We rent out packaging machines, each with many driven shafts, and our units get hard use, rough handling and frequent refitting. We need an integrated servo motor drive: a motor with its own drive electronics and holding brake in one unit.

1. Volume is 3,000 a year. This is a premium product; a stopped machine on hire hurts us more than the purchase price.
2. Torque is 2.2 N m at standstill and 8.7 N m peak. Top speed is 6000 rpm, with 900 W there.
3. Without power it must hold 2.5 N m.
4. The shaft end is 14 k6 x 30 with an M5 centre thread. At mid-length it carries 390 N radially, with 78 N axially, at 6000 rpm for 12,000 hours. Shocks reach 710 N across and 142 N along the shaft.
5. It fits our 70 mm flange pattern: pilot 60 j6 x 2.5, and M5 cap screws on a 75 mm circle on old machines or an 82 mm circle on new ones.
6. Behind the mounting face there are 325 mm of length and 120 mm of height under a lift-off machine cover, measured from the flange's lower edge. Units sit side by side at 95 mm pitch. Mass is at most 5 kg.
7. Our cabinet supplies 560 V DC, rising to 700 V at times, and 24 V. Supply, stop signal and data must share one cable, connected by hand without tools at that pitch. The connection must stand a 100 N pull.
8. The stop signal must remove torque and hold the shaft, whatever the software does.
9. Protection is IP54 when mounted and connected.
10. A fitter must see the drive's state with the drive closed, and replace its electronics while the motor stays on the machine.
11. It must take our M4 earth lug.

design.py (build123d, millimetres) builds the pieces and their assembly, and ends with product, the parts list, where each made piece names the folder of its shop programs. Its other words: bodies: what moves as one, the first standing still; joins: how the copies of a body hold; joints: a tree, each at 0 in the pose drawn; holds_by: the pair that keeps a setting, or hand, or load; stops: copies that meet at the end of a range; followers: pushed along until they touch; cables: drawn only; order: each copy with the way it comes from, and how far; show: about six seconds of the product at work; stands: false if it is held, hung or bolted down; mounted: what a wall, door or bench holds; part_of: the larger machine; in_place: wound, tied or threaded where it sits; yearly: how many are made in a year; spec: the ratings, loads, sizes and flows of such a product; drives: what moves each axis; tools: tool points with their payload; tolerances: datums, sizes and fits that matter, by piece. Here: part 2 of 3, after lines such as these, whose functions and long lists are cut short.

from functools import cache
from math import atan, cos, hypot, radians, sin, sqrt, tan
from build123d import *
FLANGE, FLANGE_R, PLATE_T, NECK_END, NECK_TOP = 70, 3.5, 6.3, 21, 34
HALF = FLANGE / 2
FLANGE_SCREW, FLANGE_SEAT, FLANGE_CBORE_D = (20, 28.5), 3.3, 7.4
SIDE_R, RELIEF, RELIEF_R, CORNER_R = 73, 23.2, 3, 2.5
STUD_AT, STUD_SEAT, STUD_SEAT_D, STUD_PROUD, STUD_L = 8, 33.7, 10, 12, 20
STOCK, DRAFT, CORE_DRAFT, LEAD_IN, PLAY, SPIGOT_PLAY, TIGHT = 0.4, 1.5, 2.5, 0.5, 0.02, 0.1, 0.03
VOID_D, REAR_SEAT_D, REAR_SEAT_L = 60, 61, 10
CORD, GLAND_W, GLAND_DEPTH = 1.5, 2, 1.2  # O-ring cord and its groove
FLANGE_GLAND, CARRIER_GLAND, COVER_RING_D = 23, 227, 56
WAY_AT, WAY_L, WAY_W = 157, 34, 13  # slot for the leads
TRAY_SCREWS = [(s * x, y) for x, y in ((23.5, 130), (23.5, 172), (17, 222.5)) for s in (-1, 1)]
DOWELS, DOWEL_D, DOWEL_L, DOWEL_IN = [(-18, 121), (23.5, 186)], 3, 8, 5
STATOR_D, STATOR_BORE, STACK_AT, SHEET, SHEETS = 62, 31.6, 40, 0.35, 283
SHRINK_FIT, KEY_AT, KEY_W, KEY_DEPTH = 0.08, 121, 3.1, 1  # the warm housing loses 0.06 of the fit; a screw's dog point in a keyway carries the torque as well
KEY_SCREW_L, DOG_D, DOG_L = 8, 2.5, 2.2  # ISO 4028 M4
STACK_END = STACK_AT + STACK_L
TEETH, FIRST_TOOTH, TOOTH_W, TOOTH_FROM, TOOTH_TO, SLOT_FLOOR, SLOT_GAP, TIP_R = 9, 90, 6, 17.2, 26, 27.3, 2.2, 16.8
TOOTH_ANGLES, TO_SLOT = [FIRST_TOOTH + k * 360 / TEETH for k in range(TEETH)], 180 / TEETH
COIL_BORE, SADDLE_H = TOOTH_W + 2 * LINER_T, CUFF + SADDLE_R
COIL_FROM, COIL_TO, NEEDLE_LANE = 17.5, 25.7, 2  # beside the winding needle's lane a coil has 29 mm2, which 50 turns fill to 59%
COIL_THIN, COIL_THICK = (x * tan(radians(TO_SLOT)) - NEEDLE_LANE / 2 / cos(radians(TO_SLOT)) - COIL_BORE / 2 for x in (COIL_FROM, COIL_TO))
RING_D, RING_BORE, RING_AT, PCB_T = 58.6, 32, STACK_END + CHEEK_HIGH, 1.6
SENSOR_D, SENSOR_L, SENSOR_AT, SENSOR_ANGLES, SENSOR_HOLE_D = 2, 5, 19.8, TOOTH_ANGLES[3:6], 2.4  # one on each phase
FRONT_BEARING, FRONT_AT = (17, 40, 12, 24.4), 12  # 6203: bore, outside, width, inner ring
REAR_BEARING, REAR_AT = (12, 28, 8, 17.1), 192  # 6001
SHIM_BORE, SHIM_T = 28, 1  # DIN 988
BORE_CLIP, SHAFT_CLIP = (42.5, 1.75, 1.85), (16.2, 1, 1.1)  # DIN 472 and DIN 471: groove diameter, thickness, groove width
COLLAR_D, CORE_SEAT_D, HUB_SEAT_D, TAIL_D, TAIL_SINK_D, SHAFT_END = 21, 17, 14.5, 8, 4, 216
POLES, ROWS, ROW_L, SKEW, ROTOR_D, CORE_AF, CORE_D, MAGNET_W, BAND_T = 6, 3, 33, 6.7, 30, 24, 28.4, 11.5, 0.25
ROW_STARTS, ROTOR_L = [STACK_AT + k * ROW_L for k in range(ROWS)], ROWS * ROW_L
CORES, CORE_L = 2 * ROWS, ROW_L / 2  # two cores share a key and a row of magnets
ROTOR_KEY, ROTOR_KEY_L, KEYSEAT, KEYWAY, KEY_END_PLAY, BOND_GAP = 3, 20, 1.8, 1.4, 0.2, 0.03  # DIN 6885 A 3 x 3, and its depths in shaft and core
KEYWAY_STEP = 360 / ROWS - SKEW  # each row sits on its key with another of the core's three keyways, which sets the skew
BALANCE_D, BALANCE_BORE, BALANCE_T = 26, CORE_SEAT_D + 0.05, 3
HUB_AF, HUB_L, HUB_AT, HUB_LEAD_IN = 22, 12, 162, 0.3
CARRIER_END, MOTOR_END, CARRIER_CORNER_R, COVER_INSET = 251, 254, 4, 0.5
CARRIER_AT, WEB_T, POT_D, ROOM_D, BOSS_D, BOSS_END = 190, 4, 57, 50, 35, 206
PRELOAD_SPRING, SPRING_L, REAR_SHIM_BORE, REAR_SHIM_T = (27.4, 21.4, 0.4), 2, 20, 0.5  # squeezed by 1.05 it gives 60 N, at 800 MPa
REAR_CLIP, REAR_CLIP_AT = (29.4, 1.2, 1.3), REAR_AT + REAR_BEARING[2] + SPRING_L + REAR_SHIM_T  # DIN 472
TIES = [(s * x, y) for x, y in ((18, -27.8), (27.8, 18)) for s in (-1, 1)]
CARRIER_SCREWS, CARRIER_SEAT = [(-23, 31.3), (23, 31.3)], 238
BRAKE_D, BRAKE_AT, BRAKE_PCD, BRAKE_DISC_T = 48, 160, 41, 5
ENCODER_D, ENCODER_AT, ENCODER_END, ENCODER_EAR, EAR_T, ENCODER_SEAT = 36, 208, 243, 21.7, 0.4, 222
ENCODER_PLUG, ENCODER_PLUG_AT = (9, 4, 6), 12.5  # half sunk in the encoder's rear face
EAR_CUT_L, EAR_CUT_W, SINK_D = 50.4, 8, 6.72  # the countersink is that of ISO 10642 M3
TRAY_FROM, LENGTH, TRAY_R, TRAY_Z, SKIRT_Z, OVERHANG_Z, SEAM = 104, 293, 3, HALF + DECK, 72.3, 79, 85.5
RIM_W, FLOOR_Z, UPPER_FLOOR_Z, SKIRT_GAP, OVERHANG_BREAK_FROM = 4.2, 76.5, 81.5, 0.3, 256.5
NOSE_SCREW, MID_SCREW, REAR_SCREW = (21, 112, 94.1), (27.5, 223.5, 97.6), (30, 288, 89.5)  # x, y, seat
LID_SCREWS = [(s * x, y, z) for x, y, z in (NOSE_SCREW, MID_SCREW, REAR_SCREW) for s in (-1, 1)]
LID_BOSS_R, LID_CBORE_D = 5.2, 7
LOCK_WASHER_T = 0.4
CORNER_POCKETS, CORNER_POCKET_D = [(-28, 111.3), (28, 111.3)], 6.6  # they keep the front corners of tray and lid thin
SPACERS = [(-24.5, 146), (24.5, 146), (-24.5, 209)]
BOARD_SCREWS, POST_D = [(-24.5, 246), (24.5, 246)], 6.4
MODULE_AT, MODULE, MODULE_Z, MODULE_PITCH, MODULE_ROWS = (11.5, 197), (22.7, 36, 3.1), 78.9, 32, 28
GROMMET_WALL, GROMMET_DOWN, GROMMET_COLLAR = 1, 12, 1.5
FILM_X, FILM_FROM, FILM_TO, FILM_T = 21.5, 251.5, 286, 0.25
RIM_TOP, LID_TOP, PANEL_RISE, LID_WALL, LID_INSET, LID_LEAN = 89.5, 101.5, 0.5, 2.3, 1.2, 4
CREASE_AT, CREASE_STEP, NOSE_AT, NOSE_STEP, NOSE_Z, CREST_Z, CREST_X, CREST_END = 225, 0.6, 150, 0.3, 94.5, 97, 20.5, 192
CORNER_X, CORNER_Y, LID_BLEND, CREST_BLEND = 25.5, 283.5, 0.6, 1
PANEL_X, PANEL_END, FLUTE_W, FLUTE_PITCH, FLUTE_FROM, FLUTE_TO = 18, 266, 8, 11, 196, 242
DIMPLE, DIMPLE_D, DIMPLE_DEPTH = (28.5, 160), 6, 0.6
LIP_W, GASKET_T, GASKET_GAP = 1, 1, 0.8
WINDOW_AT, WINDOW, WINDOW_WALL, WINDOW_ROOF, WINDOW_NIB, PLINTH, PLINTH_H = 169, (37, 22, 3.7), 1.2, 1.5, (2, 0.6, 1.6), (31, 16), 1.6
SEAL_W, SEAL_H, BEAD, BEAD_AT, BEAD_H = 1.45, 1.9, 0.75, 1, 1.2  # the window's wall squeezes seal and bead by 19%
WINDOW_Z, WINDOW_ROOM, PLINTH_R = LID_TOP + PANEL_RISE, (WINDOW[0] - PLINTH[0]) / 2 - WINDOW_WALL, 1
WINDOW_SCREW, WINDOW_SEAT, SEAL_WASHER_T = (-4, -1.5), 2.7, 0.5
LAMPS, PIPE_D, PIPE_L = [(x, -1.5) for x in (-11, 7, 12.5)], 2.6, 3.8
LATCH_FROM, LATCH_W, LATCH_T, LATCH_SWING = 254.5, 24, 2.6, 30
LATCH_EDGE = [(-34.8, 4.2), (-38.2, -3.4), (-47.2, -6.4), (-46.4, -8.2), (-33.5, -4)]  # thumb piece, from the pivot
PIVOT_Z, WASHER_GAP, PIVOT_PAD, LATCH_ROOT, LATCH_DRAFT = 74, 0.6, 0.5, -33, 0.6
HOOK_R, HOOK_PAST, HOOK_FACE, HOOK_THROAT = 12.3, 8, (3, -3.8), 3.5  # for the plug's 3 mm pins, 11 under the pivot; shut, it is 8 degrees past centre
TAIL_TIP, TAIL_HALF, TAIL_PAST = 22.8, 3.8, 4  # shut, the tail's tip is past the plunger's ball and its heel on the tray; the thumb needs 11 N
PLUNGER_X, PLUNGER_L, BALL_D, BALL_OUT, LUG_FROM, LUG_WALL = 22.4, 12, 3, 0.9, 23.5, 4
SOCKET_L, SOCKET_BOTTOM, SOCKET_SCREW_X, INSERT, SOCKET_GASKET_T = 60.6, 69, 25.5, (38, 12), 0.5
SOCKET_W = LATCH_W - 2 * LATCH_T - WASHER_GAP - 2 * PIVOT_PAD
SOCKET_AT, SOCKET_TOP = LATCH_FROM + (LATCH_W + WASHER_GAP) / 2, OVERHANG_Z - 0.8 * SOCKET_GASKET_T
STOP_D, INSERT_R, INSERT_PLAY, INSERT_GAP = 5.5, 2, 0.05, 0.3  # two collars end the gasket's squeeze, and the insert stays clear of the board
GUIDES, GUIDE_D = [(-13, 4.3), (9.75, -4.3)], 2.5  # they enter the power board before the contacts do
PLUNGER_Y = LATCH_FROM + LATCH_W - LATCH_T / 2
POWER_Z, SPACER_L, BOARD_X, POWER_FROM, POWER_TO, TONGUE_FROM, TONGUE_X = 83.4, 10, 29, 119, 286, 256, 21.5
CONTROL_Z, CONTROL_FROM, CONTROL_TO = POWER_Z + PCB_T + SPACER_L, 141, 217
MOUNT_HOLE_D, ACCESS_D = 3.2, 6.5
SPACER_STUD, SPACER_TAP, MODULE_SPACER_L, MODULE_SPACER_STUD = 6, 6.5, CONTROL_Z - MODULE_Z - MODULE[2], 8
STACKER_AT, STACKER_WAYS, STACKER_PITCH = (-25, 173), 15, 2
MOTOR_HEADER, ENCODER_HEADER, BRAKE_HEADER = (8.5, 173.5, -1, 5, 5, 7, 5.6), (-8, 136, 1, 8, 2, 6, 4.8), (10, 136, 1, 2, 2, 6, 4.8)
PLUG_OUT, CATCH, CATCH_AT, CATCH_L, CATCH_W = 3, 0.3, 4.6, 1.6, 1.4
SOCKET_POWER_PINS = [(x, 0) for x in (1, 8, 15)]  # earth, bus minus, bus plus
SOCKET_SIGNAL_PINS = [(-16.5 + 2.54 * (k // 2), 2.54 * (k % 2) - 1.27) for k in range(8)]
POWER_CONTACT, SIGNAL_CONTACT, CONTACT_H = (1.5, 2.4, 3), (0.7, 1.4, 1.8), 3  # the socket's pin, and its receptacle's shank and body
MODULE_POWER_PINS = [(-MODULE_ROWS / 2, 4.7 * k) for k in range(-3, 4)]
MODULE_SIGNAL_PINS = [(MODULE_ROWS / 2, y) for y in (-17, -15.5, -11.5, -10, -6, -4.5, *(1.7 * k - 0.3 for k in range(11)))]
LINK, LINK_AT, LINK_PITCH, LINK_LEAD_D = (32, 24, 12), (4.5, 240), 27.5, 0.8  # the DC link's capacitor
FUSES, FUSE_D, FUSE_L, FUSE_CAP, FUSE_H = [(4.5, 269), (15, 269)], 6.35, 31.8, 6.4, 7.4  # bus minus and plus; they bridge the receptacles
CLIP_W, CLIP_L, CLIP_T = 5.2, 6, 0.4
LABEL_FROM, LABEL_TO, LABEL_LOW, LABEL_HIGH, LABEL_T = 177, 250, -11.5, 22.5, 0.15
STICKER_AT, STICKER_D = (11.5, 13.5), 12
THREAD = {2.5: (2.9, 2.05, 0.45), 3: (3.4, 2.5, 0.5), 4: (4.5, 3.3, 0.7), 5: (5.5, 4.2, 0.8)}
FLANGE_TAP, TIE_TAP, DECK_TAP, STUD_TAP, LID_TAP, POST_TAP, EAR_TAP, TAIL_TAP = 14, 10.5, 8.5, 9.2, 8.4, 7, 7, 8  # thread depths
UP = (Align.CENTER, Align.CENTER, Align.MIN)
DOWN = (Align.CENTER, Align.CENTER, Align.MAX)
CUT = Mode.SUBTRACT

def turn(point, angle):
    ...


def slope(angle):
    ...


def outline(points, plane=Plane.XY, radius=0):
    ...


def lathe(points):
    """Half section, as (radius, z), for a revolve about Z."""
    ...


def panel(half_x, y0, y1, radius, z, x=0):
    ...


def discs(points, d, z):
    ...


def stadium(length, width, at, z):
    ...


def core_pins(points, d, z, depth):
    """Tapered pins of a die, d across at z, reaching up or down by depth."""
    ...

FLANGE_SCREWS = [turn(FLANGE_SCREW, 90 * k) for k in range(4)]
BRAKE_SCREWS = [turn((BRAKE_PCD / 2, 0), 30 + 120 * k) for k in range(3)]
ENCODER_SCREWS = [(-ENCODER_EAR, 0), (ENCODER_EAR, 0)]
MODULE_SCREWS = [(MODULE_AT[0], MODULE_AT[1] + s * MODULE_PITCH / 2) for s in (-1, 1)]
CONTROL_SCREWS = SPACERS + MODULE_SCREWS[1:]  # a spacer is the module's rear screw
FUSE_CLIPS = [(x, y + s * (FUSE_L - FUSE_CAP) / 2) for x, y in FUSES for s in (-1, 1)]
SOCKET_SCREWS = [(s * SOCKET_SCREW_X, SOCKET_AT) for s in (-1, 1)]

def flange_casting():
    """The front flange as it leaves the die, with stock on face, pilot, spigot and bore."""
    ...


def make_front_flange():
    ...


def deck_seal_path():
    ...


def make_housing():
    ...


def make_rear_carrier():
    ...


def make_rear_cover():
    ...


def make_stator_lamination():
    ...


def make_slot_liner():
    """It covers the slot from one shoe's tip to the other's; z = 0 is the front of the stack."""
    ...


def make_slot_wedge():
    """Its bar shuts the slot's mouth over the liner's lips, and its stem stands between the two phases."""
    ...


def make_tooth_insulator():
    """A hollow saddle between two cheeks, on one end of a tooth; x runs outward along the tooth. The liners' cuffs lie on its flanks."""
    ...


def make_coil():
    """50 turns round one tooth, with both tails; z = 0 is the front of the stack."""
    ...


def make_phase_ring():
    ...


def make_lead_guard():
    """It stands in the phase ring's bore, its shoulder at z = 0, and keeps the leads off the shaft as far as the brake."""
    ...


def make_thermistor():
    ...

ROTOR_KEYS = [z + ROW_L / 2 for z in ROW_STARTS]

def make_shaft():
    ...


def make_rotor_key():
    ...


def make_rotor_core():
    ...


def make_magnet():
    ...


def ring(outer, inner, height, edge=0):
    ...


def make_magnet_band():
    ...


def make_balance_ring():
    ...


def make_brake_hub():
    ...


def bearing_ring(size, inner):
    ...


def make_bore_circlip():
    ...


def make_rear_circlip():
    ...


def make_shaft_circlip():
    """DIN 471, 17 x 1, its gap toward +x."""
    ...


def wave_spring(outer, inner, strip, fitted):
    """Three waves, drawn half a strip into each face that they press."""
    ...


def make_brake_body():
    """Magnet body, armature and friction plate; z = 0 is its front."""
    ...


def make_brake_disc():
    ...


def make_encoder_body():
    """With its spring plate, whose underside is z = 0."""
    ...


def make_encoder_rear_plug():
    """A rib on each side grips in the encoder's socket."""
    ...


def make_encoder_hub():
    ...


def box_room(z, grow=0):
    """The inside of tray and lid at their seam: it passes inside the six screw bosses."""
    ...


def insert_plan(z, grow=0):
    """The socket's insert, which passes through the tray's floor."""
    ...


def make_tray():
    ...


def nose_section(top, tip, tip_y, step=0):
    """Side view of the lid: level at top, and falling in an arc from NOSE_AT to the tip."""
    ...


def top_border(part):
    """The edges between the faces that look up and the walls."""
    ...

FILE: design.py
def lid_casting():
    x, back, base = HALF - LID_INSET, LENGTH - LID_INSET, RIM_TOP - 0.5
    rear = x - CREASE_STEP
    side = [(x, TRAY_FROM + LID_INSET + 0.3), (x, CREASE_AT - 2), (rear, CREASE_AT + 2), (rear, CORNER_Y), (CORNER_X + 0.6, CORNER_Y), (CORNER_X + 0.6, back)]
    with BuildPart() as lid:
        extrude(outline(side + [(-a, b) for a, b in reversed(side)], Plane.XY.offset(base), 2), LID_TOP + 1 - base, taper=LID_LEAN)
        extrude(nose_section(LID_TOP, NOSE_Z, TRAY_FROM, NOSE_STEP), FLANGE, both=True, mode=Mode.INTERSECT)
        fillet(top_border(lid), LID_BLEND)
        with BuildPart() as crest:  # it carries the window and runs down the nose
            extrude(panel(CREST_X + 0.5, TRAY_FROM + 0.4, CREST_END, 1.5, base), WINDOW_Z - base + 1, taper=CORE_DRAFT)
            extrude(nose_section(WINDOW_Z, CREST_Z, TRAY_FROM), FLANGE, both=True, mode=Mode.INTERSECT)
            fillet(top_border(crest), CREST_BLEND)
        with BuildPart() as rim:
            extrude(panel(HALF, TRAY_FROM, LENGTH, TRAY_R, SEAM), RIM_TOP - SEAM, taper=CORE_DRAFT)
            chamfer(rim.edges().group_by(Axis.Z)[-1], 0.6)
        with BuildSketch(Plane.XY.offset(LID_TOP)):  # the fluted panel
            add(panel(PANEL_X, CREST_END - 4, PANEL_END, 1.5, 0))
            for k in (-1, 0, 1):
                add(panel(FLUTE_W / 2, FLUTE_FROM, FLUTE_TO, 1.5, 0, k * FLUTE_PITCH), mode=CUT)
        extrude(amount=PANEL_RISE)
        extrude(panel(PLINTH[0] / 2, WINDOW_AT - PLINTH[1] / 2, WINDOW_AT + PLINTH[1] / 2, PLINTH_R, WINDOW_Z), PLINTH_H, taper=5)
        with Locations(*[(s * DIMPLE[0], DIMPLE[1], LID_TOP) for s in (-1, 1)]):
            Cone(DIMPLE_D / 2 - 1, DIMPLE_D / 2, DIMPLE_DEPTH, align=DOWN, mode=CUT)
        with Locations(*LID_SCREWS[:4]):
            Cone(LID_CBORE_D / 2 - 0.3, LID_CBORE_D / 2 + 0.3, 7, align=UP, mode=CUT)
        # The inside, and the gasket's bed within a lip
        with BuildPart(mode=CUT):
            extrude(box_room(SEAM), LID_TOP - SEAM, taper=CORE_DRAFT + 0.5)
            extrude(nose_section(LID_TOP - LID_WALL, NOSE_Z - LID_WALL, TRAY_FROM), FLANGE, both=True, mode=Mode.INTERSECT)
        add(core_pins(LID_SCREWS[2:4], 3.3, SEAM, 10.5), mode=CUT)
        add(core_pins(LID_SCREWS[:2], 3.3, SEAM, 7.5), mode=CUT)
        add(core_pins(CORNER_POCKETS, CORNER_POCKET_D, SEAM, NOSE_Z - 1 - SEAM), mode=CUT)
        extrude(panel(HALF - LIP_W, TRAY_FROM + LIP_W, LENGTH - LIP_W, TRAY_R - LIP_W, SEAM), GASKET_GAP, taper=5, mode=CUT)
    return lid.part


def on_window(points):
    return [(x, WINDOW_AT + y) for x, y in points]


def make_lid():
    with BuildPart() as lid:
        add(lid_casting())
        for x, y, seat in LID_SCREWS:
            extrude(discs([(x, y)], THREAD[3][0], SEAM), seat - SEAM, mode=CUT)
        extrude(discs(on_window(LAMPS), PIPE_D + 0.4, RIM_TOP), WINDOW_Z + PLINTH_H - RIM_TOP, mode=CUT)
        extrude(discs(on_window([WINDOW_SCREW]), 2.5, RIM_TOP), WINDOW_Z + PLINTH_H - RIM_TOP, mode=CUT)
    return lid.part


def make_lid_gasket():
    edge = LIP_W + 0.15
    with BuildPart() as gasket:
        with BuildSketch():
            add(panel(HALF - edge, TRAY_FROM + edge, LENGTH - edge, TRAY_R - 0.5, 0))
            add(box_room(0), mode=CUT)
            add(discs(LID_SCREWS, 3.2, 0), mode=CUT)
        extrude(amount=GASKET_T)
    return gasket.part


def round_plinth(grow, z):
    return panel(PLINTH[0] / 2 + grow, -PLINTH[1] / 2 - grow, PLINTH[1] / 2 + grow, PLINTH_R + grow, z)


def make_window():
    long, wide, high = WINDOW
    roof = high - WINDOW_ROOF
    with BuildPart() as window:
        extrude(panel(long / 2, -wide / 2, wide / 2, 3, 0), high, taper=3)
        fillet(window.edges().group_by(Axis.Z)[-1], 0.6)
        extrude(panel(WINDOW_NIB[0] / 2, -wide / 2 - WINDOW_NIB[1], 1 - wide / 2, 0.4, 0), WINDOW_NIB[2], taper=3)
        extrude(round_plinth(WINDOW_ROOM, 0), roof, taper=3, mode=CUT)
        chamfer(window.faces().sort_by(Axis.Z)[0].inner_wires()[0].edges(), 0.3)
        with Locations((*WINDOW_SCREW, PLINTH_H)):
            Cone(3.7, 3.9, roof - PLINTH_H, align=UP)
        with Locations((*WINDOW_SCREW, WINDOW_SEAT)):
            Cone(2.7, 2.8, high - WINDOW_SEAT, align=UP, mode=CUT)
        extrude(discs([WINDOW_SCREW], THREAD[2.5][0], 0), high, mode=CUT)
        with Locations(*[(*p, roof) for p in LAMPS]):  # light pipes, each under a lens
            Cone(PIPE_D / 2 - 0.2, PIPE_D / 2, roof + PIPE_L, align=DOWN)
        with Locations(*[(*p, high) for p in LAMPS]):
            Cone(2, 1.5, 0.3, align=UP)
    return window.part


def make_window_seal():
    """It is squeezed sideways, between the plinth and the window's wall, and stays clear of the roof."""
    with BuildPart() as seal:
        for grow, z in ((SEAL_W, 0), (SEAL_W, BEAD_AT - BEAD_H / 2), (SEAL_W + BEAD, BEAD_AT), (SEAL_W - 0.1, BEAD_AT + BEAD_H / 2), (SEAL_W - 0.1, SEAL_H)):
            add(round_plinth(grow, z).face())
        loft(ruled=True)
        extrude(round_plinth(0, 0), SEAL_H, taper=5, mode=CUT)
    return seal.part


def make_insulating_sheet():
    """It lies on the tray's upper floor, round the socket's insert."""
    with BuildPart() as film:
        extrude(panel(FILM_X, FILM_FROM, FILM_TO, 3, 0), FILM_T)
        extrude(insert_plan(0, 0.1), FILM_T, mode=CUT)
    return film.part


def make_lead_grommet():
    """It lines the leads' slot; its collar is shut in between the tray's floor, z = 0, and the power board."""
    long, wide, high = WAY_L - 0.4, WAY_W - 0.4, POWER_Z - FLOOR_Z - 0.1
    with BuildPart() as grommet:
        extrude(stadium(long, wide, (0, 0), 0), -GROMMET_DOWN)
        extrude(stadium(WAY_L + 2 * GROMMET_COLLAR, WAY_W + 2 * GROMMET_COLLAR, (0, 0), 0), high)
        extrude(stadium(long - 2 * GROMMET_WALL, wide - 2 * GROMMET_WALL, (0, 0), high), -high - GROMMET_DOWN, mode=CUT)
    return grommet.part


def make_socket_gasket():
    with BuildPart() as gasket:
        with BuildSketch():
            RectangleRounded(SOCKET_L, SOCKET_W, 2)
            RectangleRounded(INSERT[0] + 0.2, INSERT[1] + 0.2, 2, mode=CUT)
            with GridLocations(2 * SOCKET_SCREW_X, 0, 2, 1):
                Circle(STOP_D / 2 + 0.1, mode=CUT)
        extrude(amount=SOCKET_GASKET_T)
    return gasket.part


def latch_gap():
    """The room between the latch's arms, which widens toward their ends."""
    inner = lambda x: LATCH_T - min(x + 4, 0) * slope(LATCH_DRAFT)
    side = [(LATCH_ROOT, inner(LATCH_ROOT)), (-4, LATCH_T), (HALF, LATCH_T - (HALF + 4) * slope(LATCH_DRAFT))]
    with BuildPart() as gap:
        extrude(outline(side + [(x, LATCH_W - z) for x, z in reversed(side)], Plane.XZ), HALF, both=True)
    return gap.part


def make_latch():
    """Its z runs along the pivot, from the rear arm forward. It is drawn open."""
    tip, root = HOOK_FACE
    face = [turn(p, HOOK_PAST - LATCH_SWING - 90) for p in ((HOOK_R + 3, tip + 1), (HOOK_R, tip), (HOOK_R, root), (HOOK_R - HOOK_THROAT, root))]
    tail = [turn(p, TAIL_PAST - LATCH_SWING) for p in ((TAIL_TIP - TAIL_HALF, -TAIL_HALF), (TAIL_TIP, 0), (TAIL_TIP - TAIL_HALF, TAIL_HALF))]
    hook = [(-14, -4.5), (-12, -12.5), *face, (2.5, -5.5), *tail, (1.8, 4.2)]
    middle = Plane.XY.offset(LATCH_W / 2)
    with BuildPart() as latch:
        with BuildSketch(middle) as side:
            add(outline(LATCH_EDGE + hook))
            fillet([v for v in side.vertices() if v.X > -20], 1)
        extrude(amount=LATCH_W / 2)
        draft(latch.faces().filter_by(Axis.Z, reverse=True), middle, LATCH_DRAFT)
        mirror(about=middle)
        add(latch_gap(), mode=CUT)
        Cylinder(DOWEL_D / 2 + 0.1, LATCH_W, align=UP, mode=CUT)
    return latch.part


def make_hybrid_socket():
    """Shell with the plug's mouth below and a lug for the plunger; insert, guide pins and contact pins above. z = 0 is the face on the gasket."""
    deep, board = SOCKET_TOP - SOCKET_BOTTOM, POWER_Z - SOCKET_TOP
    contacts, plunger = board + PCB_T + CONTACT_H - 1, (PLUNGER_Y - SOCKET_AT, PIVOT_Z - SOCKET_TOP)
    screws = [(x, 0) for x, _ in SOCKET_SCREWS]
    with BuildPart() as socket:
        extrude(panel(SOCKET_L / 2, -SOCKET_W / 2, SOCKET_W / 2, INSERT_R, 0), -6.5)
        extrude(panel(INSERT[0] / 2 + 2.5, -SOCKET_W / 2, SOCKET_W / 2, 3, 0), -deep)
        extrude(panel(INSERT[0] / 2, -INSERT[1] / 2, INSERT[1] / 2, INSERT_R, 0), board - INSERT_GAP)
        extrude(panel((SOCKET_L / 2 - LUG_FROM) / 2, 3, plunger[0] + LUG_WALL, 1, 0, (SOCKET_L / 2 + LUG_FROM) / 2), plunger[1] - LUG_WALL)
        with Locations((SOCKET_L / 2, *plunger)):
            Cylinder(2.5, SOCKET_L - 2 * PLUNGER_X + 1, rotation=(0, 90, 0), mode=CUT)
        with BuildSketch(Plane.XY.offset(-deep)):  # two unequal mouths key the plug
            add(panel(7.5, -5.5, 5.5, 2, 0, -11.5))
            add(panel(10.5, -3, 3, 2, 0, 8.5))
        extrude(amount=deep - 2, mode=CUT)
        for pins, d in ((SOCKET_POWER_PINS, POWER_CONTACT[0]), (SOCKET_SIGNAL_PINS, SIGNAL_CONTACT[0])):
            extrude(discs(pins, d, 2 - deep), deep - 2 + contacts)
        extrude(discs(GUIDES, GUIDE_D, 0), contacts + 2)
        chamfer(socket.edges().group_by(Axis.Z)[-1], 0.7)
        extrude(discs(screws, STOP_D, 0), OVERHANG_Z - SOCKET_TOP)
        extrude(discs(screws, 3, 1), -7, mode=CUT)
        with Locations(*[Location((0, s * SOCKET_W / 2, PIVOT_Z - SOCKET_TOP), (-90 * s, 0, 0)) for s in (-1, 1)]):
            Cylinder(3.6, PIVOT_PAD, align=UP)
            Cylinder(DOWEL_D / 2, 2 * (PIVOT_L - LATCH_T - PIVOT_PAD), mode=CUT)
    return socket.part


def make_latch_plunger():
    """An M5 body with a key socket; its rolled lip, at z = 0, keeps the ball."""
    r, centre = BALL_D / 2, BALL_OUT - BALL_D / 2
    with BuildPart() as plunger:
        revolve(lathe([(0, -PLUNGER_L), (2.5, -PLUNGER_L), (2.5, -0.6), (1.9, 0), (sqrt(r ** 2 - centre ** 2), 0), (r + 0.05, centre / 2), (r + 0.05, -BALL_D), (0, -BALL_D)]), Axis.Z)
        with BuildSketch(Plane.XY.offset(-PLUNGER_L)):
            RegularPolygon(1.25, 6, major_radius=False)
        extrude(amount=2, mode=CUT)
    return plunger.part


def make_plunger_ball():
    with BuildPart() as ball:
        Sphere(BALL_D / 2)
    return ball.part


def make_receptacle(contact):
    """Soldered into the power board, whose top is z = 0; the socket's pin enters from below."""
    pin, shank, body = (d / 2 for d in contact)
    with BuildPart() as receptacle:
        revolve(lathe([(pin, 0.3 - PCB_T), (pin + 0.25, -PCB_T), (shank, -PCB_T), (shank, 0), (body, 0), (body, CONTACT_H), (pin, CONTACT_H)]), Axis.Z)
    return receptacle.part


# ======== Boards and their bought parts
def header_pins(header):
    x, y, _, ways, pitch, *_ = header
    return [(x + pitch * (k - (ways - 1) / 2), y) for k in range(ways)]


def shifted(points, x, y):
    return [(x + a, y + b) for a, b in points]


STACKER_PINS = [(STACKER_PITCH * (k % 2 - 0.5), STACKER_PITCH * (k // 2 - (STACKER_WAYS - 1) / 2)) for k in range(2 * STACKER_WAYS)]
LINK_PINS, GUIDE_HOLES = [(s * LINK_PITCH / 2, 0) for s in (-1, 1)], (shifted(GUIDES, 0, SOCKET_AT), GUIDE_D + 0.1)
# Plated holes of the parts that are pieces of their own: places and drill
POWER_HOLES = {
    "socket power": (shifted(SOCKET_POWER_PINS, 0, SOCKET_AT), POWER_CONTACT[1] + 0.1), "socket signal": (shifted(SOCKET_SIGNAL_PINS, 0, SOCKET_AT), SIGNAL_CONTACT[1] + 0.1),
    "module power": (shifted(MODULE_POWER_PINS, *MODULE_AT), 1.3), "module signal": (shifted(MODULE_SIGNAL_PINS, *MODULE_AT), 0.8),
    "link": (shifted(LINK_PINS, *LINK_AT), LINK_LEAD_D + 0.3),
    "motor": (header_pins(MOTOR_HEADER), 1.1), "encoder": (header_pins(ENCODER_HEADER), 0.8), "brake": (header_pins(BRAKE_HEADER), 0.8),
    "stacker": (shifted(STACKER_PINS, *STACKER_AT), 0.8)}


def power_board_outline():
    x, notch, y = BOARD_X, MID_SCREW[0] - LID_BOSS_R - 0.8, MID_SCREW[1]
    side = [(x, POWER_FROM), (x, y - LID_BOSS_R - 1), (notch, y - LID_BOSS_R - 1), (notch, y + LID_BOSS_R + 1), (x, y + LID_BOSS_R + 1), (x, TONGUE_FROM), (TONGUE_X, TONGUE_FROM), (TONGUE_X, POWER_TO)]
    with BuildSketch() as sketch:
        add(outline(side + [(-a, b) for a, b in reversed(side)], radius=2))
        add(stadium(WAY_L, WAY_W, (0, WAY_AT), 0), mode=CUT)
    return sketch.sketch


def make_power_board():
    with BuildPart() as board:
        extrude(power_board_outline(), PCB_T)
        for points, d in [(SPACERS + BOARD_SCREWS, MOUNT_HOLE_D), (MODULE_SCREWS, ACCESS_D), GUIDE_HOLES, *POWER_HOLES.values()]:
            extrude(discs(points, d, 0), PCB_T, mode=CUT)
    return board.part


def control_board_outline():
    return panel(BOARD_X, CONTROL_FROM, CONTROL_TO, 2, 0)


def make_control_board():
    with BuildPart() as board:
        extrude(control_board_outline(), PCB_T)
        for points, d in [(CONTROL_SCREWS, MOUNT_HOLE_D), POWER_HOLES["stacker"]]:
            extrude(discs(points, d, 0), PCB_T, mode=CUT)
    return board.part


def make_power_module():
    wide, long, high = MODULE
    with BuildPart() as module:
        Box(wide, long, high, align=UP)
        extrude(discs([(0, s * MODULE_PITCH / 2) for s in (-1, 1)], 3.2, 0), high, mode=CUT)
        for pins, w in ((MODULE_POWER_PINS, 0.9), (MODULE_SIGNAL_PINS, 0.5)):
            with Locations(*[(x * (MODULE_ROWS + wide - 1) / 2 / MODULE_ROWS, y, 1.8) for x, y in pins]):
                Box((MODULE_ROWS - wide + 1) / 2, w, 0.4, align=UP)
            with Locations(*[(*p, 1.8) for p in pins]):
                Box(0.4, w, POWER_Z + PCB_T - MODULE_Z - 1, align=UP)
    return module.part


def make_link_capacitor():
    with BuildPart() as capacitor:
        Box(*LINK, align=UP)
        fillet(capacitor.edges().filter_by(Axis.Z), 1)
        extrude(discs(LINK_PINS, LINK_LEAD_D, 0), -PCB_T - 1.2)
    return capacitor.part


def make_bus_fuse():
    with BuildPart() as fuse:
        Cylinder(FUSE_D / 2 - 0.25, FUSE_L)
        with Locations(*[(0, 0, s * (FUSE_L - FUSE_CAP) / 2) for s in (-1, 1)]):
            Cylinder(FUSE_D / 2, FUSE_CAP)
    return fuse.part


def make_fuse_clip():
    """Two jaws on a foot that is soldered flat on the board; they are drawn a little closer than the fuse's cap."""
    r = (FUSE_D - TIGHT) / 2
    with BuildPart() as clip:
        with BuildSketch(Plane.XZ):
            Rectangle(CLIP_W, FUSE_H + r, align=(Align.CENTER, Align.MIN))
            with Locations((0, FUSE_H)):
                Circle(r + CLIP_T)
                Circle(r, mode=CUT)
            with Locations((0, CLIP_T)):
                Rectangle(CLIP_W - 2 * CLIP_T, FUSE_H, align=(Align.CENTER, Align.MIN), mode=CUT)
            add(outline([(0, FUSE_H - 0.8), (FUSE_D, FUSE_H + FUSE_D - 0.8), (-FUSE_D, FUSE_H + FUSE_D - 0.8)]), mode=CUT)
        extrude(amount=CLIP_L / 2, both=True)
    return clip.part


def header_width(header):
    return (header[3] - 1) * header[4] + 4.4


def make_header(header):
    """A right-angle header, its mouth toward +y, with a key slot and two windows for the plug's catches."""
    *_, ways, pitch, deep, high = header
    wide = header_width(header)
    with BuildPart() as part:
        with Locations((0, deep / 2 - 1, 0)):
            Box(wide, deep + 2, high, align=UP)
        with Locations((0, deep / 2 + 1, 0.7)):
            Box(wide - 1.4, deep - 2, high - 1.4, align=UP, mode=CUT)
        with Locations((0, deep / 2 + 1, high)):
            Box(2.2, deep - 2, 1, align=DOWN, mode=CUT)
        with Locations((0, CATCH_AT - CATCH_L / 2, high / 2)):
            Box(wide, CATCH_L + 0.1, CATCH_W + 0.2, mode=CUT)
        extrude(discs(header_pins((0, 0, *header[2:])), 0.6, 0), -PCB_T - 0.8)
    return part.part


def make_plug(header):
    *_, deep, high = header
    with BuildPart() as part:
        with Locations((0, (deep + PLUG_OUT) / 2 + 1, 0.7)):
            Box(header_width(header) - 1.4, deep + PLUG_OUT - 2, high - 1.4, align=UP)
            Box(2.2, deep + PLUG_OUT - 2, high - 0.7, align=UP)
        side = header_width(header) / 2 - 0.7
        barbs = [(side, CATCH_AT - CATCH_L), (side + CATCH, CATCH_AT), (-side - CATCH, CATCH_AT), (-side, CATCH_AT - CATCH_L)]
        extrude(outline(barbs, Plane.XY.offset(high / 2)), CATCH_W / 2, both=True)
    return part.part


def make_stacking_header():
    with BuildPart() as header:
        Box(2 * STACKER_PITCH, STACKER_WAYS * STACKER_PITCH, SPACER_L - 4.3, align=UP)
        extrude(discs(STACKER_PINS, 0.5, -PCB_T - 0.8), SPACER_L + PCB_T - 0.5)
    return header.part


def make_stacking_socket():
    with BuildPart() as socket:
        Box(2 * STACKER_PITCH, STACKER_WAYS * STACKER_PITCH, 4.3, align=DOWN)
        extrude(discs(STACKER_PINS, 0.5, -1), -4, mode=CUT)
        extrude(discs(STACKER_PINS, 0.5, 0), PCB_T + 0.8)
    return socket.part


def spacer(length, stud):
    with BuildPart() as part:
        with BuildSketch():
            RegularPolygon(2.5, 6, major_radius=False)
        extrude(amount=length)
        Cylinder(1.5, stud, align=DOWN)
        extrude(discs([(0, 0)], 3, length), -SPACER_TAP, mode=CUT)
    return part.part


def make_spacer():
    return spacer(SPACER_L, SPACER_STUD)


def make_module_spacer():
    return spacer(MODULE_SPACER_L, MODULE_SPACER_STUD)


# ======== Seals, labels and fasteners
def o_ring(bore):
    with BuildPart() as part:
        Torus((bore + CORD) / 2, CORD / 2)
    return part.part


def make_deck_seal():
    path = deck_seal_path()
    with BuildPart() as seal:
        with BuildSketch(Plane(path @ 0, z_dir=path % 0)):
            Circle(CORD / 2)
        sweep(path=path)
    return seal.part


def make_rating_label():
    with BuildPart() as label:
        with BuildSketch(Plane.XY.offset(LABEL_FROM)):
            with Locations((HALF - SIDE_R, 0)):
                Circle(SIDE_R + LABEL_T)
                Circle(SIDE_R, mode=CUT)
        extrude(amount=LABEL_TO - LABEL_FROM)
        with BuildSketch(Plane.YZ):
            with Locations(((LABEL_LOW + LABEL_HIGH) / 2, (LABEL_FROM + LABEL_TO) / 2)):
                RectangleRounded(LABEL_HIGH - LABEL_LOW, LABEL_TO - LABEL_FROM, 1.5)
        extrude(amount=FLANGE, mode=Mode.INTERSECT)
    return label.part


def make_earth_sticker():
    neck = flange_casting()
    with BuildPart() as sticker:
        with Locations(Location((STICKER_AT[0], HALF - 4, STICKER_AT[1]), (-90, 0, 0))):
            Cylinder(STICKER_D / 2, 5, align=UP)
        add(neck.moved(Location((0, LABEL_T, 0))), mode=Mode.INTERSECT)
        add(neck, mode=CUT)
    return sticker.part


def screw(d, length, head_d, head_h, drive, key):
    """drive: "socket", "button", "sunk", "pan", "lobe" or "set"; key: the size of its recess."""
    r, top, tip = d / 2, 0 if drive in ("sunk", "set") else head_h, 0.12 * d
    head = {"sunk": [(r, -head_h), (head_d / 2, 0)], "set": [(r, 0)],
            "button": [(r, 0), (head_d / 2, 0), (head_d / 2, 0.2 * top), (0.38 * head_d, 0.7 * top), (0.22 * head_d, top)],
            "pan": [(r, 0), (head_d / 2, 0), (head_d / 2, 0.45 * top), (0.42 * head_d, 0.8 * top), (0.28 * head_d, top)]
            }.get(drive, [(r, 0), (head_d / 2, 0), (head_d / 2, top - 0.1 * d), (head_d / 2 - 0.1 * d, top)])
    with BuildPart() as part:
        revolve(lathe([(0, -length), (r - tip, -length), (r, tip - length), *head, (0, top)]), Axis.Z)
        with BuildSketch(Plane.XY.offset(top)):
            if drive == "pan":
                Rectangle(key, 0.25 * key)
                Rectangle(0.25 * key, key)
            elif drive == "lobe":
                Circle(key / 2)
                with PolarLocations(0.55 * key, 6):
                    Circle(0.19 * key, mode=CUT)
            else:
                RegularPolygon(key / 2, 6, major_radius=False)
        extrude(amount=-0.55 * head_h, mode=CUT)
    return part.part


def make_stator_key_screw():
    with BuildPart() as part:
        add(screw(4, KEY_SCREW_L - DOG_L, 4, 4, "set", 2))
        with Locations((0, 0, -KEY_SCREW_L)):
            Cylinder(DOG_D / 2, DOG_L, align=UP)
    return part.part


def make_nut():
    with BuildPart() as nut:
        with BuildSketch():
            RegularPolygon(3.5, 6, major_radius=False)
        extrude(amount=NUT_H)
        revolve(lathe([(2, 0), (3.5, 0), (4.2, 0.45), (4.2, NUT_H - 0.45), (3.5, NUT_H), (2, NUT_H)]), Axis.Z, mode=Mode.INTERSECT)
    return nut.part


def make_pin(length):
    with BuildPart() as pin:
        Cylinder(DOWEL_D / 2, length, align=UP)
        chamfer(pin.edges().filter_by(GeomType.CIRCLE), 0.3)
    return pin.part


NUT_H, WASHER_T, SPRING_WASHER_T, PIVOT_L = 3.2, 0.8, 0.5, 8

# ======== Places
MOTOR = Location(Plane((0, 0, HALF), x_dir=(-1, 0, 0), z_dir=(0, 1, 0)))
FLIP = Rot(180, 0, 0)


def along(z, point=(0, 0), angle=0):
    return MOTOR * Pos(*point, z) * Rot(0, 0, angle)


def on_board(header):
    return Pos(header[0], header[1], POWER_Z + PCB_T) * Rot(0, 0, 90 - 90 * header[2])


SENSOR_LEAN = atan((COIL_THICK - COIL_THIN) / (COIL_TO - COIL_FROM))
SENSOR_Z = STACK_END + SADDLE_H + COIL_THIN + (SENSOR_AT - COIL_FROM) * tan(SENSOR_LEAN) + SENSOR_D / 2 / cos(SENSOR_LEAN)
STUD_Z, BOARD_TOP = HALF + STUD_SEAT, POWER_Z + PCB_T
BALL_AT = [PLUNGER_X + BALL_D / 2 - BALL_OUT, PLUNGER_Y, PIVOT_Z]

if __name__ == "__main__":
    lamination, insulator, liner, coil, magnet, core = make_stator_lamination(), make_tooth_insulator(), make_slot_liner(), make_coil(), make_magnet(), make_rotor_core()
    wedge, thermistor, rotor_key, fuse, fuse_clip = make_slot_wedge(), make_thermistor(), make_rotor_key(), make_bus_fuse(), make_fuse_clip()
    balance, board_spacer, nut, washer = make_balance_ring(), make_spacer(), make_nut(), ring(9, 4.3, WASHER_T)
    dowel, pivot, lock_washer = make_pin(DOWEL_L), make_pin(PIVOT_L), ring(6, 3.2, LOCK_WASHER_T)
    power_contact, signal_contact = make_receptacle(POWER_CONTACT), make_receptacle(SIGNAL_CONTACT)
    flange_screw, tie_screw, tray_screw = screw(4, 30, 7, 3.1, "lobe", 3.9), screw(3, 30, SINK_D, 1.86, "sunk", 2), screw(4, 10, 7.6, 2.2, "button", 2.5)
    cap_10, cap_12, cap_6 = (screw(3, n, 5.5, 3, "socket", 2.5) for n in (10, 12, 6))
    button_6, button_8 = (screw(3, n, 5.7, 1.65, "button", 2) for n in (6, 8))
    pan_10, pan_16, pan_20 = (screw(3, n, 5.6, 2.4, "pan", 3) for n in (10, 16, 20))
    assembly = Compound(children=[
        MOTOR * make_housing(),  # Housing-1
        MOTOR * make_front_flange(),  # Front flange-1
        MOTOR * make_rear_carrier(),  # Rear carrier-1
        along(CARRIER_END) * make_rear_cover(),  # Rear cover-1

        *[along(FLANGE_SEAT, p) * FLIP * flange_screw for p in FLANGE_SCREWS],  # Flange screw
        *[along(MOTOR_END, p) * tie_screw for p in TIES],  # Tie screw
        *[along(CARRIER_SEAT, p) * cap_12 for p in CARRIER_SCREWS],  # Carrier screw
        along(FLANGE_GLAND + GLAND_W / 2) * o_ring(STATOR_D - GLAND_DEPTH - CORD),  # Flange O-ring-1
        along(CARRIER_GLAND + GLAND_W / 2) * o_ring(REAR_SEAT_D - GLAND_DEPTH - CORD),  # Carrier O-ring-1
        along(CARRIER_END - GLAND_DEPTH / 2) * o_ring(COVER_RING_D),  # Cover O-ring-1
        *[along(STACK_AT + k * SHEET) * lamination for k in range(SHEETS)],  # Stator lamination
        Pos(0, KEY_AT, HALF + STATOR_D / 2 - KEY_DEPTH + KEY_SCREW_L) * make_stator_key_screw(),  # Stator key screw-1
        *[along(STACK_AT, angle=a) * liner for a in TOOTH_ANGLES],  # Slot liner
        *[along(STACK_AT, angle=a) * FLIP * insulator for a in TOOTH_ANGLES],  # Tooth insulator
        *[along(STACK_END, angle=a) * insulator for a in TOOTH_ANGLES],  # Tooth insulator
        *[along(STACK_AT, angle=a) * coil for a in TOOTH_ANGLES],  # Coil
        *[along(STACK_AT, angle=a) * wedge for a in TOOTH_ANGLES],  # Slot wedge
        along(RING_AT) * make_phase_ring(),  # Phase ring-1
        along(RING_AT + PCB_T) * make_lead_guard(),  # Lead guard-1
        *[along(SENSOR_Z, turn((SENSOR_AT, 0), a), a) * thermistor for a in SENSOR_ANGLES],  # Thermistor
        MOTOR * make_shaft(),  # Shaft-1
        *[Pos(0, y, HALF + CORE_SEAT_D / 2 - KEYSEAT) * Rot(0, 0, 90) * rotor_key for y in ROTOR_KEYS],  # Rotor key
        *[along(STACK_AT + k * CORE_L, angle=-(k // 2) * KEYWAY_STEP) * core for k in range(CORES)],  # Rotor core
        *[along(z, angle=k * SKEW + p * 360 / POLES) * magnet for k, z in enumerate(ROW_STARTS) for p in range(POLES)],  # Magnet
        along(STACK_AT) * make_magnet_band(),  # Magnet band-1
        *[along(z) * balance for z in (STACK_AT - BALANCE_T, STACK_AT + ROTOR_L)],  # Balance ring
        along(HUB_AT) * make_brake_hub(),  # Brake hub-1
        along(FRONT_AT) * bearing_ring(FRONT_BEARING, True),  # Front bearing inner ring-1
        along(FRONT_AT) * bearing_ring(FRONT_BEARING, False),  # Front bearing outer ring-1
        along(FRONT_AT - SHIM_T) * ring(FRONT_BEARING[1] - 0.1, SHIM_BORE, SHIM_T),  # Bearing shim-1
        along(FRONT_AT - SHIM_T - BORE_CLIP[1], angle=-42) * make_bore_circlip(),  # Bore circlip-1
        along(FRONT_AT - SHAFT_CLIP[1], angle=82) * make_shaft_circlip(),  # Shaft circlip-1
        along(REAR_AT) * bearing_ring(REAR_BEARING, True),  # Rear bearing inner ring-1
        along(REAR_AT) * bearing_ring(REAR_BEARING, False),  # Rear bearing outer ring-1
        along(REAR_AT + REAR_BEARING[2]) * wave_spring(*PRELOAD_SPRING, SPRING_L),  # Wave spring-1
        along(REAR_CLIP_AT - REAR_SHIM_T) * ring(REAR_BEARING[1] - 0.1, REAR_SHIM_BORE, REAR_SHIM_T),  # Rear shim-1
        along(REAR_CLIP_AT, angle=-90) * make_rear_circlip(),  # Rear circlip-1
        along(BRAKE_AT) * make_brake_body(),  # Brake body-1
        along(HUB_AT + 2) * make_brake_disc(),  # Brake disc-1
        *[along(CARRIER_AT + WEB_T, p) * cap_10 for p in BRAKE_SCREWS],  # Brake screw
        along(ENCODER_AT) * make_encoder_body(),  # Encoder body-1
        along(ENCODER_AT) * make_encoder_hub(),  # Encoder hub-1
        along(ENCODER_END, (0, ENCODER_PLUG_AT)) * make_encoder_rear_plug(),  # Encoder rear plug-1
        along(ENCODER_SEAT) * cap_12,  # Encoder centre screw-1
        *[along(ENCODER_AT + EAR_T, p) * cap_6 for p in ENCODER_SCREWS],  # Encoder plate screw
        Pos(0, 0, TRAY_Z - GLAND_DEPTH / 2) * make_deck_seal(),  # Deck O-ring-1
        *[Pos(*p, TRAY_Z - DOWEL_IN) * dowel for p in DOWELS],  # Tray dowel
        Location() * make_tray(),  # Tray-1
        *[Pos(*p, FLOOR_Z) * tray_screw for p in TRAY_SCREWS],  # Tray screw
        Pos(0, SOCKET_AT, SOCKET_TOP) * make_hybrid_socket(),  # Hybrid socket-1
        Pos(0, SOCKET_AT, SOCKET_TOP) * make_socket_gasket(),  # Socket gasket-1
        *[Pos(*p, UPPER_FLOOR_Z) * button_8 for p in SOCKET_SCREWS],  # Socket screw
        Pos(0, LATCH_FROM + LATCH_W, PIVOT_Z) * Rot(90, 0, 0) * make_latch(),  # Latch-1
        *[Pos(0, y, PIVOT_Z) * Rot(-90, 0, 0) * pivot for y in (LATCH_FROM, LATCH_FROM + LATCH_W - PIVOT_L)],  # Latch pin
        Pos(0, LATCH_FROM + LATCH_T, PIVOT_Z) * Rot(-90, 0, 0) * wave_spring(7, 3.6, 0.15, WASHER_GAP),  # Latch spring-1
        Pos(PLUNGER_X, PLUNGER_Y, PIVOT_Z) * Rot(0, -90, 0) * make_latch_plunger(),  # Latch plunger-1
        Pos(*BALL_AT) * make_plunger_ball(),  # Plunger ball-1
        Pos(0, 0, UPPER_FLOOR_Z) * make_insulating_sheet(),  # Insulating sheet-1
        Pos(0, WAY_AT, FLOOR_Z) * make_lead_grommet(),  # Lead grommet-1
        Pos(*MODULE_AT, MODULE_Z) * make_power_module(),  # Power module-1
        Pos(*MODULE_SCREWS[0], MODULE_Z + MODULE[2]) * button_8,  # Module screw-1
        Pos(*MODULE_SCREWS[1], MODULE_Z + MODULE[2]) * make_module_spacer(),  # Module spacer-1
        Pos(0, 0, POWER_Z) * make_power_board(),  # Power board-1
        Pos(*LINK_AT, BOARD_TOP) * make_link_capacitor(),  # Link capacitor-1
        *[Pos(*p, BOARD_TOP) * fuse_clip for p in FUSE_CLIPS],  # Fuse clip
        *[Pos(*p, BOARD_TOP + FUSE_H) * Rot(90, 0, 0) * fuse for p in FUSES],  # Bus fuse
        *[Pos(x, SOCKET_AT + y, POWER_Z + PCB_T) * power_contact for x, y in SOCKET_POWER_PINS],  # Power receptacle
        *[Pos(x, SOCKET_AT + y, POWER_Z + PCB_T) * signal_contact for x, y in SOCKET_SIGNAL_PINS],  # Signal receptacle
        *[Pos(*p, POWER_Z + PCB_T) * board_spacer for p in SPACERS],  # Spacer
        *[Pos(*p, POWER_Z + PCB_T) * button_6 for p in BOARD_SCREWS],  # Board screw
        on_board(MOTOR_HEADER) * make_header(MOTOR_HEADER),  # Motor header-1
        on_board(MOTOR_HEADER) * make_plug(MOTOR_HEADER),  # Motor plug-1
        on_board(ENCODER_HEADER) * make_header(ENCODER_HEADER),  # Encoder header-1
        on_board(ENCODER_HEADER) * make_plug(ENCODER_HEADER),  # Encoder plug-1
        on_board(BRAKE_HEADER) * make_header(BRAKE_HEADER),  # Brake header-1
        on_board(BRAKE_HEADER) * make_plug(BRAKE_HEADER),  # Brake plug-1
        Pos(*STACKER_AT, POWER_Z + PCB_T) * make_stacking_header(),  # Stacking header-1
        Pos(*STACKER_AT, CONTROL_Z) * make_stacking_socket(),  # Stacking socket-1
        Pos(0, 0, CONTROL_Z) * make_control_board(),  # Control board-1
        *[Pos(*p, CONTROL_Z + PCB_T) * button_6 for p in CONTROL_SCREWS],  # Board screw
        Pos(0, 0, SEAM) * make_lid_gasket(),  # Lid gasket-1
        Location() * make_lid(),  # Lid-1
        *[Pos(*p) * lock_washer for p in LID_SCREWS],  # Lid lock washer
        *[Pos(x, y, z + LOCK_WASHER_T) * pan_16 for x, y, z in LID_SCREWS[:2]],  # Lid nose screw
        *[Pos(x, y, z + LOCK_WASHER_T) * pan_20 for x, y, z in LID_SCREWS[2:4]],  # Lid middle screw
        *[Pos(x, y, z + LOCK_WASHER_T) * pan_10 for x, y, z in LID_SCREWS[4:]],  # Lid rear screw
        Pos(0, WINDOW_AT, WINDOW_Z) * make_window_seal(),  # Window seal-1
        Pos(0, WINDOW_AT, WINDOW_Z) * make_window(),  # Window-1
        Pos(*on_window([WINDOW_SCREW])[0], WINDOW_Z + WINDOW_SEAT) * ring(5, 2.5, SEAL_WASHER_T),  # Window screw seal-1
        Pos(*on_window([WINDOW_SCREW])[0], WINDOW_Z + WINDOW_SEAT + 0.8 * SEAL_WASHER_T) * screw(2.5, 6, 5, 2.1, "pan", 2.7),  # Window screw-1
        Pos(0, STUD_AT, STUD_Z + STUD_PROUD) * screw(4, STUD_L, 4, 4, "set", 2),  # Earth stud-1
        *[Pos(0, STUD_AT, STUD_Z + k * (WASHER_T + NUT_H)) * washer for k in (0, 1)],  # Earth washer
        Pos(0, STUD_AT, STUD_Z + 2 * WASHER_T + NUT_H) * ring(8, 4.3, SPRING_WASHER_T),  # Earth spring washer-1
        *[Pos(0, STUD_AT, STUD_Z + WASHER_T + k * (WASHER_T + NUT_H + SPRING_WASHER_T)) * nut for k in (0, 1)],  # Earth nut
        MOTOR * make_rating_label(),  # Rating label-1
        MOTOR * make_earth_sticker(),  # Earth sticker-1
    ])


def copies(name, last, first=1):
    return [f"{name}-{k}" for k in range(first, last + 1)]


def put(names, way=None, travel=0):
    step = {"put": [names] if isinstance(names, str) else names}
    return {**step, "from": way, "travel": travel} if way else step


def made(folder, material, finish, **more):
    return {"folder": folder, "material": material, "finish": finish, **more}


def bought(name, material, finish, **more):
    return {"bought": name, "material": material, "finish": finish, **more}


def thread(d, start, end, male=False):
    return {"male": male, "d": d, "pitch": THREAD[d][2], "from": start, "to": end}


def world(point, z):
    return [-point[0], z, HALF + point[1]]


def lead(d, colour, *points):
    return {"d": d, "finish": colour + " plastic", "through": [["frame", list(at), list(way)] for at, way in points]}


def on_ring(radius, angle, z, sense=1):
    """A lead's place and heading as it runs round the winding's rear end."""
    x, y = turn((0, sense), angle)
    return world(turn((radius, 0), angle), z), (-x, 0, y)


def plug_end(header, x):
    return x, header[1] + header[2] * (header[5] + PLUG_OUT), POWER_Z + PCB_T + header[6] / 2


FRONT, BACK, ABOVE, BELOW = [0, -1, 0], [0, 1, 0], [0, 0, 1], [0, 0, -1]
LAMINATIONS, COILS, MAGNETS = copies("Stator lamination", SHEETS), copies("Coil", TEETH), copies("Magnet", POLES * ROWS)
RECEPTACLES = copies("Power receptacle", len(SOCKET_POWER_PINS)) + copies("Signal receptacle", len(SOCKET_SIGNAL_PINS))
BRAKE = "spring-applied holding brake 3 N m, 24 V 8 W, 48 x 30, for a 22 mm hexagon hub"
ENCODER = "absolute sine-cosine encoder, 128 periods, 36 mm, 8 mm hollow shaft, 8 V, with spring plate"
PLUNGER = "ball spring plunger M5 x 12, 19 to 30 N over 0.9"
BLACK = "#26282c paint"
LINERS, WEDGES, CLIPS = copies("Slot liner", TEETH), copies("Slot wedge", TEETH), copies("Fuse clip", len(FUSE_CLIPS))

product = {
    "name": "Integrated servo drive, 70 mm flange, 2.2 N m, with holding brake",
    "yearly": 3000,
    "pieces": {
        "Housing": made("housing", "aluminium 6063-T6", BLACK),
        "Front flange": made("front_flange", "aluminium A356", "aluminium", threads=[thread(4, [0, STUD_SEAT, STUD_AT], [0, STUD_SEAT - STUD_TAP, STUD_AT])]),  # bright all over
        "Rear carrier": made("rear_carrier", "aluminium A356", BLACK),
        "Rear cover": made("rear_cover", "aluminium 5052-H32", BLACK),
        "Stator lamination": made("stator_lamination", "electrical steel M270-35A", "steel"),
        "Tooth insulator": made("tooth_insulator", "PA6-GF30 V0", "#e6dfc8 plastic"),
        "Lead guard": made("lead_guard", "PA6-GF30 V0", "#e6dfc8 plastic"),
        "Phase ring": made("phase_ring", "FR4", "green"),
        "Shaft": made("shaft", "steel C45", "steel"),
        "Rotor core": made("rotor_core", "sintered steel", "steel"),
        "Balance ring": made("balance_ring", "brass C360", "brass"),
        "Brake hub": made("brake_hub", "steel C45", "steel"),
        "Tray": made("tray", "aluminium A380", BLACK),
        "Lid": made("lid", "aluminium A380", "#a3a29f paint"),
        "Lid gasket": made("lid_gasket", "rubber NBR", "black rubber"),
        "Socket gasket": made("socket_gasket", "rubber NBR", "black rubber"),
        "Lead grommet": made("lead_grommet", "silicone", "black rubber"),
        "Insulating sheet": made("insulating_sheet", "PET", "white plastic"),
        "Window": made("window", "PC", "clear"),
        "Window seal": made("window_seal", "silicone", "#6fbf73 rubber"),
        "Latch": made("latch", "PA6-GF30", "#26282c plastic"),
        "Power board": made("power_board", "FR4", "green"),
        "Control board": made("control_board", "FR4", "green"),
        "Coil": bought("enamelled copper wire 0.6 mm, class H, 50 turns, 0.73 ohm", "copper", "copper", grams=30),  # the wire is bought, and wound on the tooth; drawn solid
        "Slot liner": bought("creased aramid slot paper 0.25 x 105", "card", "#e8d9a8 plastic", grams=0.9),
        "Slot wedge": bought("creased aramid slot wedge with phase separator 0.4 x 108", "card", "#e8d9a8 plastic", grams=0.6),
        "Thermistor": bought("PTC thermistor 130 C, DIN 44082, sleeved for 2.5 kV, with leads", "plastic", "blue plastic"),
        "Rotor key": bought("parallel key DIN 6885 A 3 x 3 x 20", "steel", "steel"),
        "Magnet": bought("neodymium loaf magnet N42SH 11.5 x 3 x 32.6", "neodymium", "nickel", grams=7.3),
        "Magnet band": bought("glass-fibre banding tape 0.25, resin-soaked", "glass fibre", "#d9d2a6 plastic", grams=4),
        # Both bearings are the 2RS kind with C3 play; the front one seals the shaft's exit. Balls and seals are part of the rings
        "Front bearing inner ring": {"bought": "BEARING 6203", "grams": 17},
        "Front bearing outer ring": {"bought": "BEARING 6203", "finish": "blackened steel", "grams": 48},
        "Rear bearing inner ring": {"bought": "BEARING 6001", "grams": 6},
        "Rear bearing outer ring": {"bought": "BEARING 6001", "grams": 16},
        "Bearing shim": bought("shim ring DIN 988 28 x 40 x 1", "steel", "steel"),
        "Bore circlip": bought("internal circlip DIN 472 40 x 1.75", "spring steel", "blackened steel", flexible=True),
        "Shaft circlip": bought("external circlip DIN 471 17 x 1", "spring steel", "blackened steel", flexible=True),
        "Wave spring": bought("bearing preload wave spring 27.4 x 21.4 x 0.4, 3.05 high when free, 60 N at 2", "spring steel", "blackened steel", flexible=True),
        "Rear shim": bought("shim ring DIN 988 20 x 28 x 0.5", "steel", "steel"),
        "Rear circlip": bought("internal circlip DIN 472 28 x 1.2", "spring steel", "blackened steel", flexible=True),
        "Brake body": bought(BRAKE, "steel", "zinc steel", grams=270, threads=[thread(3, [*p, CARRIER_AT - BRAKE_AT], [*p, CARRIER_AT - BRAKE_AT - 8]) for p in BRAKE_SCREWS]),
        "Brake disc": bought(BRAKE, "steel", "#5a4a3a plastic", grams=18),
        "Encoder body": bought(ENCODER, "aluminium", "aluminium", grams=60),
        "Encoder hub": bought(ENCODER, "stainless steel", "steel", grams=10),
        "Hybrid socket": bought("hybrid socket connector, 2 + earth 700 V 20 A, 8 signal pins, brass inserts M3 and M5, IP65", "PBT-GF30 V0", "black plastic", grams=22,
                                threads=[*[thread(3, [x, 0, OVERHANG_Z - SOCKET_TOP], [x, 0, -6]) for x, _ in SOCKET_SCREWS],
                                         thread(5, *[[x, PLUNGER_Y - SOCKET_AT, PIVOT_Z - SOCKET_TOP] for x in (SOCKET_L / 2, LUG_FROM)])]),
        "Latch plunger": bought(PLUNGER, "stainless steel", "steel", threads=[thread(5, [0, 0, -PLUNGER_L], [0, 0, 0], True)]),
        "Plunger ball": bought(PLUNGER, "stainless steel", "steel"),
        "Link capacitor": bought("polypropylene DC link capacitor 5 uF 800 V, 32 x 24 x 12", "plastic", "blue plastic", grams=11),
        "Bus fuse": bought("ceramic cartridge fuse 6.3 x 32, 8 A, 1000 V DC, breaks 10 kA", "ceramic", "white plastic", grams=3),
        "Fuse clip": bought("surface-mount fuse clip for 6.3 mm, 15 A", "phosphor bronze", "nickel", flexible=True),
        "Power receptacle": bought("solder-in spring receptacle for a 1.5 mm pin, 18 A", "brass", "gold"),
        "Signal receptacle": bought("solder-in spring receptacle for a 0.7 mm pin, 3 A", "brass", "gold"),
        "Encoder rear plug": bought("crimp plug, 8 ways at 1 mm, 1 A", "plastic", "white plastic", grams=0.3),
        "Power module": bought("six-switch IGBT power module 1200 V 15 A with gate drivers, DIP 36 x 23, insulated base", "plastic", "black plastic", grams=7),  # on thermal paste, as is the tray on the housing
        "Motor header": bought("latching header connector, 5 ways at 5 mm, 1000 V 13 A", "plastic", "black plastic", grams=2),
        "Motor plug": bought("latching crimp plug, 5 ways at 5 mm, 1000 V 13 A", "plastic", "black plastic", grams=1.6),
        "Encoder header": bought("latching header connector, 8 ways at 2 mm, 2 A", "plastic", "white plastic", grams=0.8),
        "Encoder plug": bought("latching crimp plug, 8 ways at 2 mm, 2 A", "plastic", "white plastic", grams=0.6),
        "Brake header": bought("latching header connector, 2 ways at 2 mm, 2 A", "plastic", "white plastic", grams=0.3),
        "Brake plug": bought("latching crimp plug, 2 ways at 2 mm, 2 A", "plastic", "white plastic", grams=0.2),
        "Stacking header": bought("board-to-board pin header connector 2 x 15, 2 mm", "plastic", "black plastic", grams=1.5),
        "Stacking socket": bought("board-to-board socket connector 2 x 15, 2 mm", "plastic", "black plastic", grams=1.2),
        **{name: bought(f"hexagon spacer M3 x {long:g}, male and female", "brass", "nickel", threads=[thread(3, [0, 0, 0], [0, 0, -stud], True), thread(3, [0, 0, long], [0, 0, long - SPACER_TAP])])
           for name, long, stud in (("Spacer", SPACER_L, SPACER_STUD), ("Module spacer", MODULE_SPACER_L, MODULE_SPACER_STUD))},
        # Both spigot rings are stretched by 1% in their grooves; all four rings are squeezed by 20%
        "Flange O-ring": {"bought": "ORING 59x1.5"},
        "Carrier O-ring": {"bought": "ORING 58x1.5"},
        "Cover O-ring": {"bought": "ORING 56x1.5"},
        "Deck O-ring": bought("O-ring 108 x 1.5, laid in its groove", "rubber NBR", "black rubber"),
        # All screws but those of lid and window, and the spacers, carry a locking patch that their names leave out
        "Flange screw": bought("six-lobe cheese head screw ISO 14580 M4 x 30", "steel", "zinc steel", threads=[thread(4, [0, 0, 0], [0, 0, -30], True)]),
        "Tie screw": {"bought": "ISO10642 M3x30"},
        "Carrier screw": {"bought": "ISO4762 M3x12"},
        "Brake screw": {"bought": "ISO4762 M3x10"},
        "Encoder centre screw": {"bought": "ISO4762 M3x12"},
        "Encoder plate screw": {"bought": "ISO4762 M3x6"},
        "Tray screw": {"bought": "ISO7380 M4x10"},
        "Stator key screw": bought("dog point set screw ISO 4028 M4 x 8", "steel", "blackened steel", threads=[thread(4, [0, 0, 0], [0, 0, DOG_L - KEY_SCREW_L], True)]),
        "Tray dowel": {"bought": "ISO2338 3x8"},
        "Socket screw": {"bought": "ISO7380 M3x8"},
        "Module screw": {"bought": "ISO7380 M3x8"},
        "Board screw": {"bought": "ISO7380 M3x6"},
        "Latch pin": bought("half-length grooved pin ISO 8745 3 x 8", "stainless steel", "steel"),  # its grooves bite into the socket; drawn smooth
        "Latch spring": bought("light wave spring 7 x 3.6 x 0.15, 1.2 high when free", "spring steel", "blackened steel", flexible=True),  # it spreads the latch's arms with 2 N, which keeps it open; drawn squeezed
        "Lid lock washer": bought("serrated lock washer DIN 6798 A 3.2", "spring steel", "zinc steel"),  # its teeth cut through the paint and earth the lid; drawn flat
        "Lid nose screw": {"bought": "ISO7045 M3x16"},
        "Lid middle screw": {"bought": "ISO7045 M3x20"},
        "Lid rear screw": {"bought": "ISO7045 M3x10"},
        "Window screw seal": bought("sealing washer 2.5 x 5 x 0.5", "rubber NBR", "black rubber"),
        "Window screw": {"bought": "ISO7045 M2.5x6", "finish": "brass"},
        "Earth stud": {"bought": "ISO4026 M4x20", "finish": "zinc steel"},
        "Earth washer": {"bought": "ISO7089 M4", "finish": "zinc steel"},
        "Earth spring washer": {"bought": "DIN137 M4", "finish": "zinc steel"},
        "Earth nut": {"bought": "ISO4032 M4", "finish": "zinc steel"},
        "Rating label": bought("self-adhesive polyester label 73 x 34", "PET", "white plastic"),
        "Earth sticker": bought("self-adhesive polyester label, round, 12 mm", "PET", "white plastic"),
    },
    "bodies": {
        "frame": ["Housing-1"],
        "rotor": ["Shaft-1", *copies("Rotor key", ROWS), *copies("Rotor core", CORES), *MAGNETS, "Magnet band-1", *copies("Balance ring", 2), "Brake hub-1", "Brake disc-1", "Shaft circlip-1",
                  "Front bearing inner ring-1", "Rear bearing inner ring-1", "Encoder hub-1", "Encoder centre screw-1"],
        "latch": ["Latch-1"],
        "ball": ["Plunger ball-1"],
    },
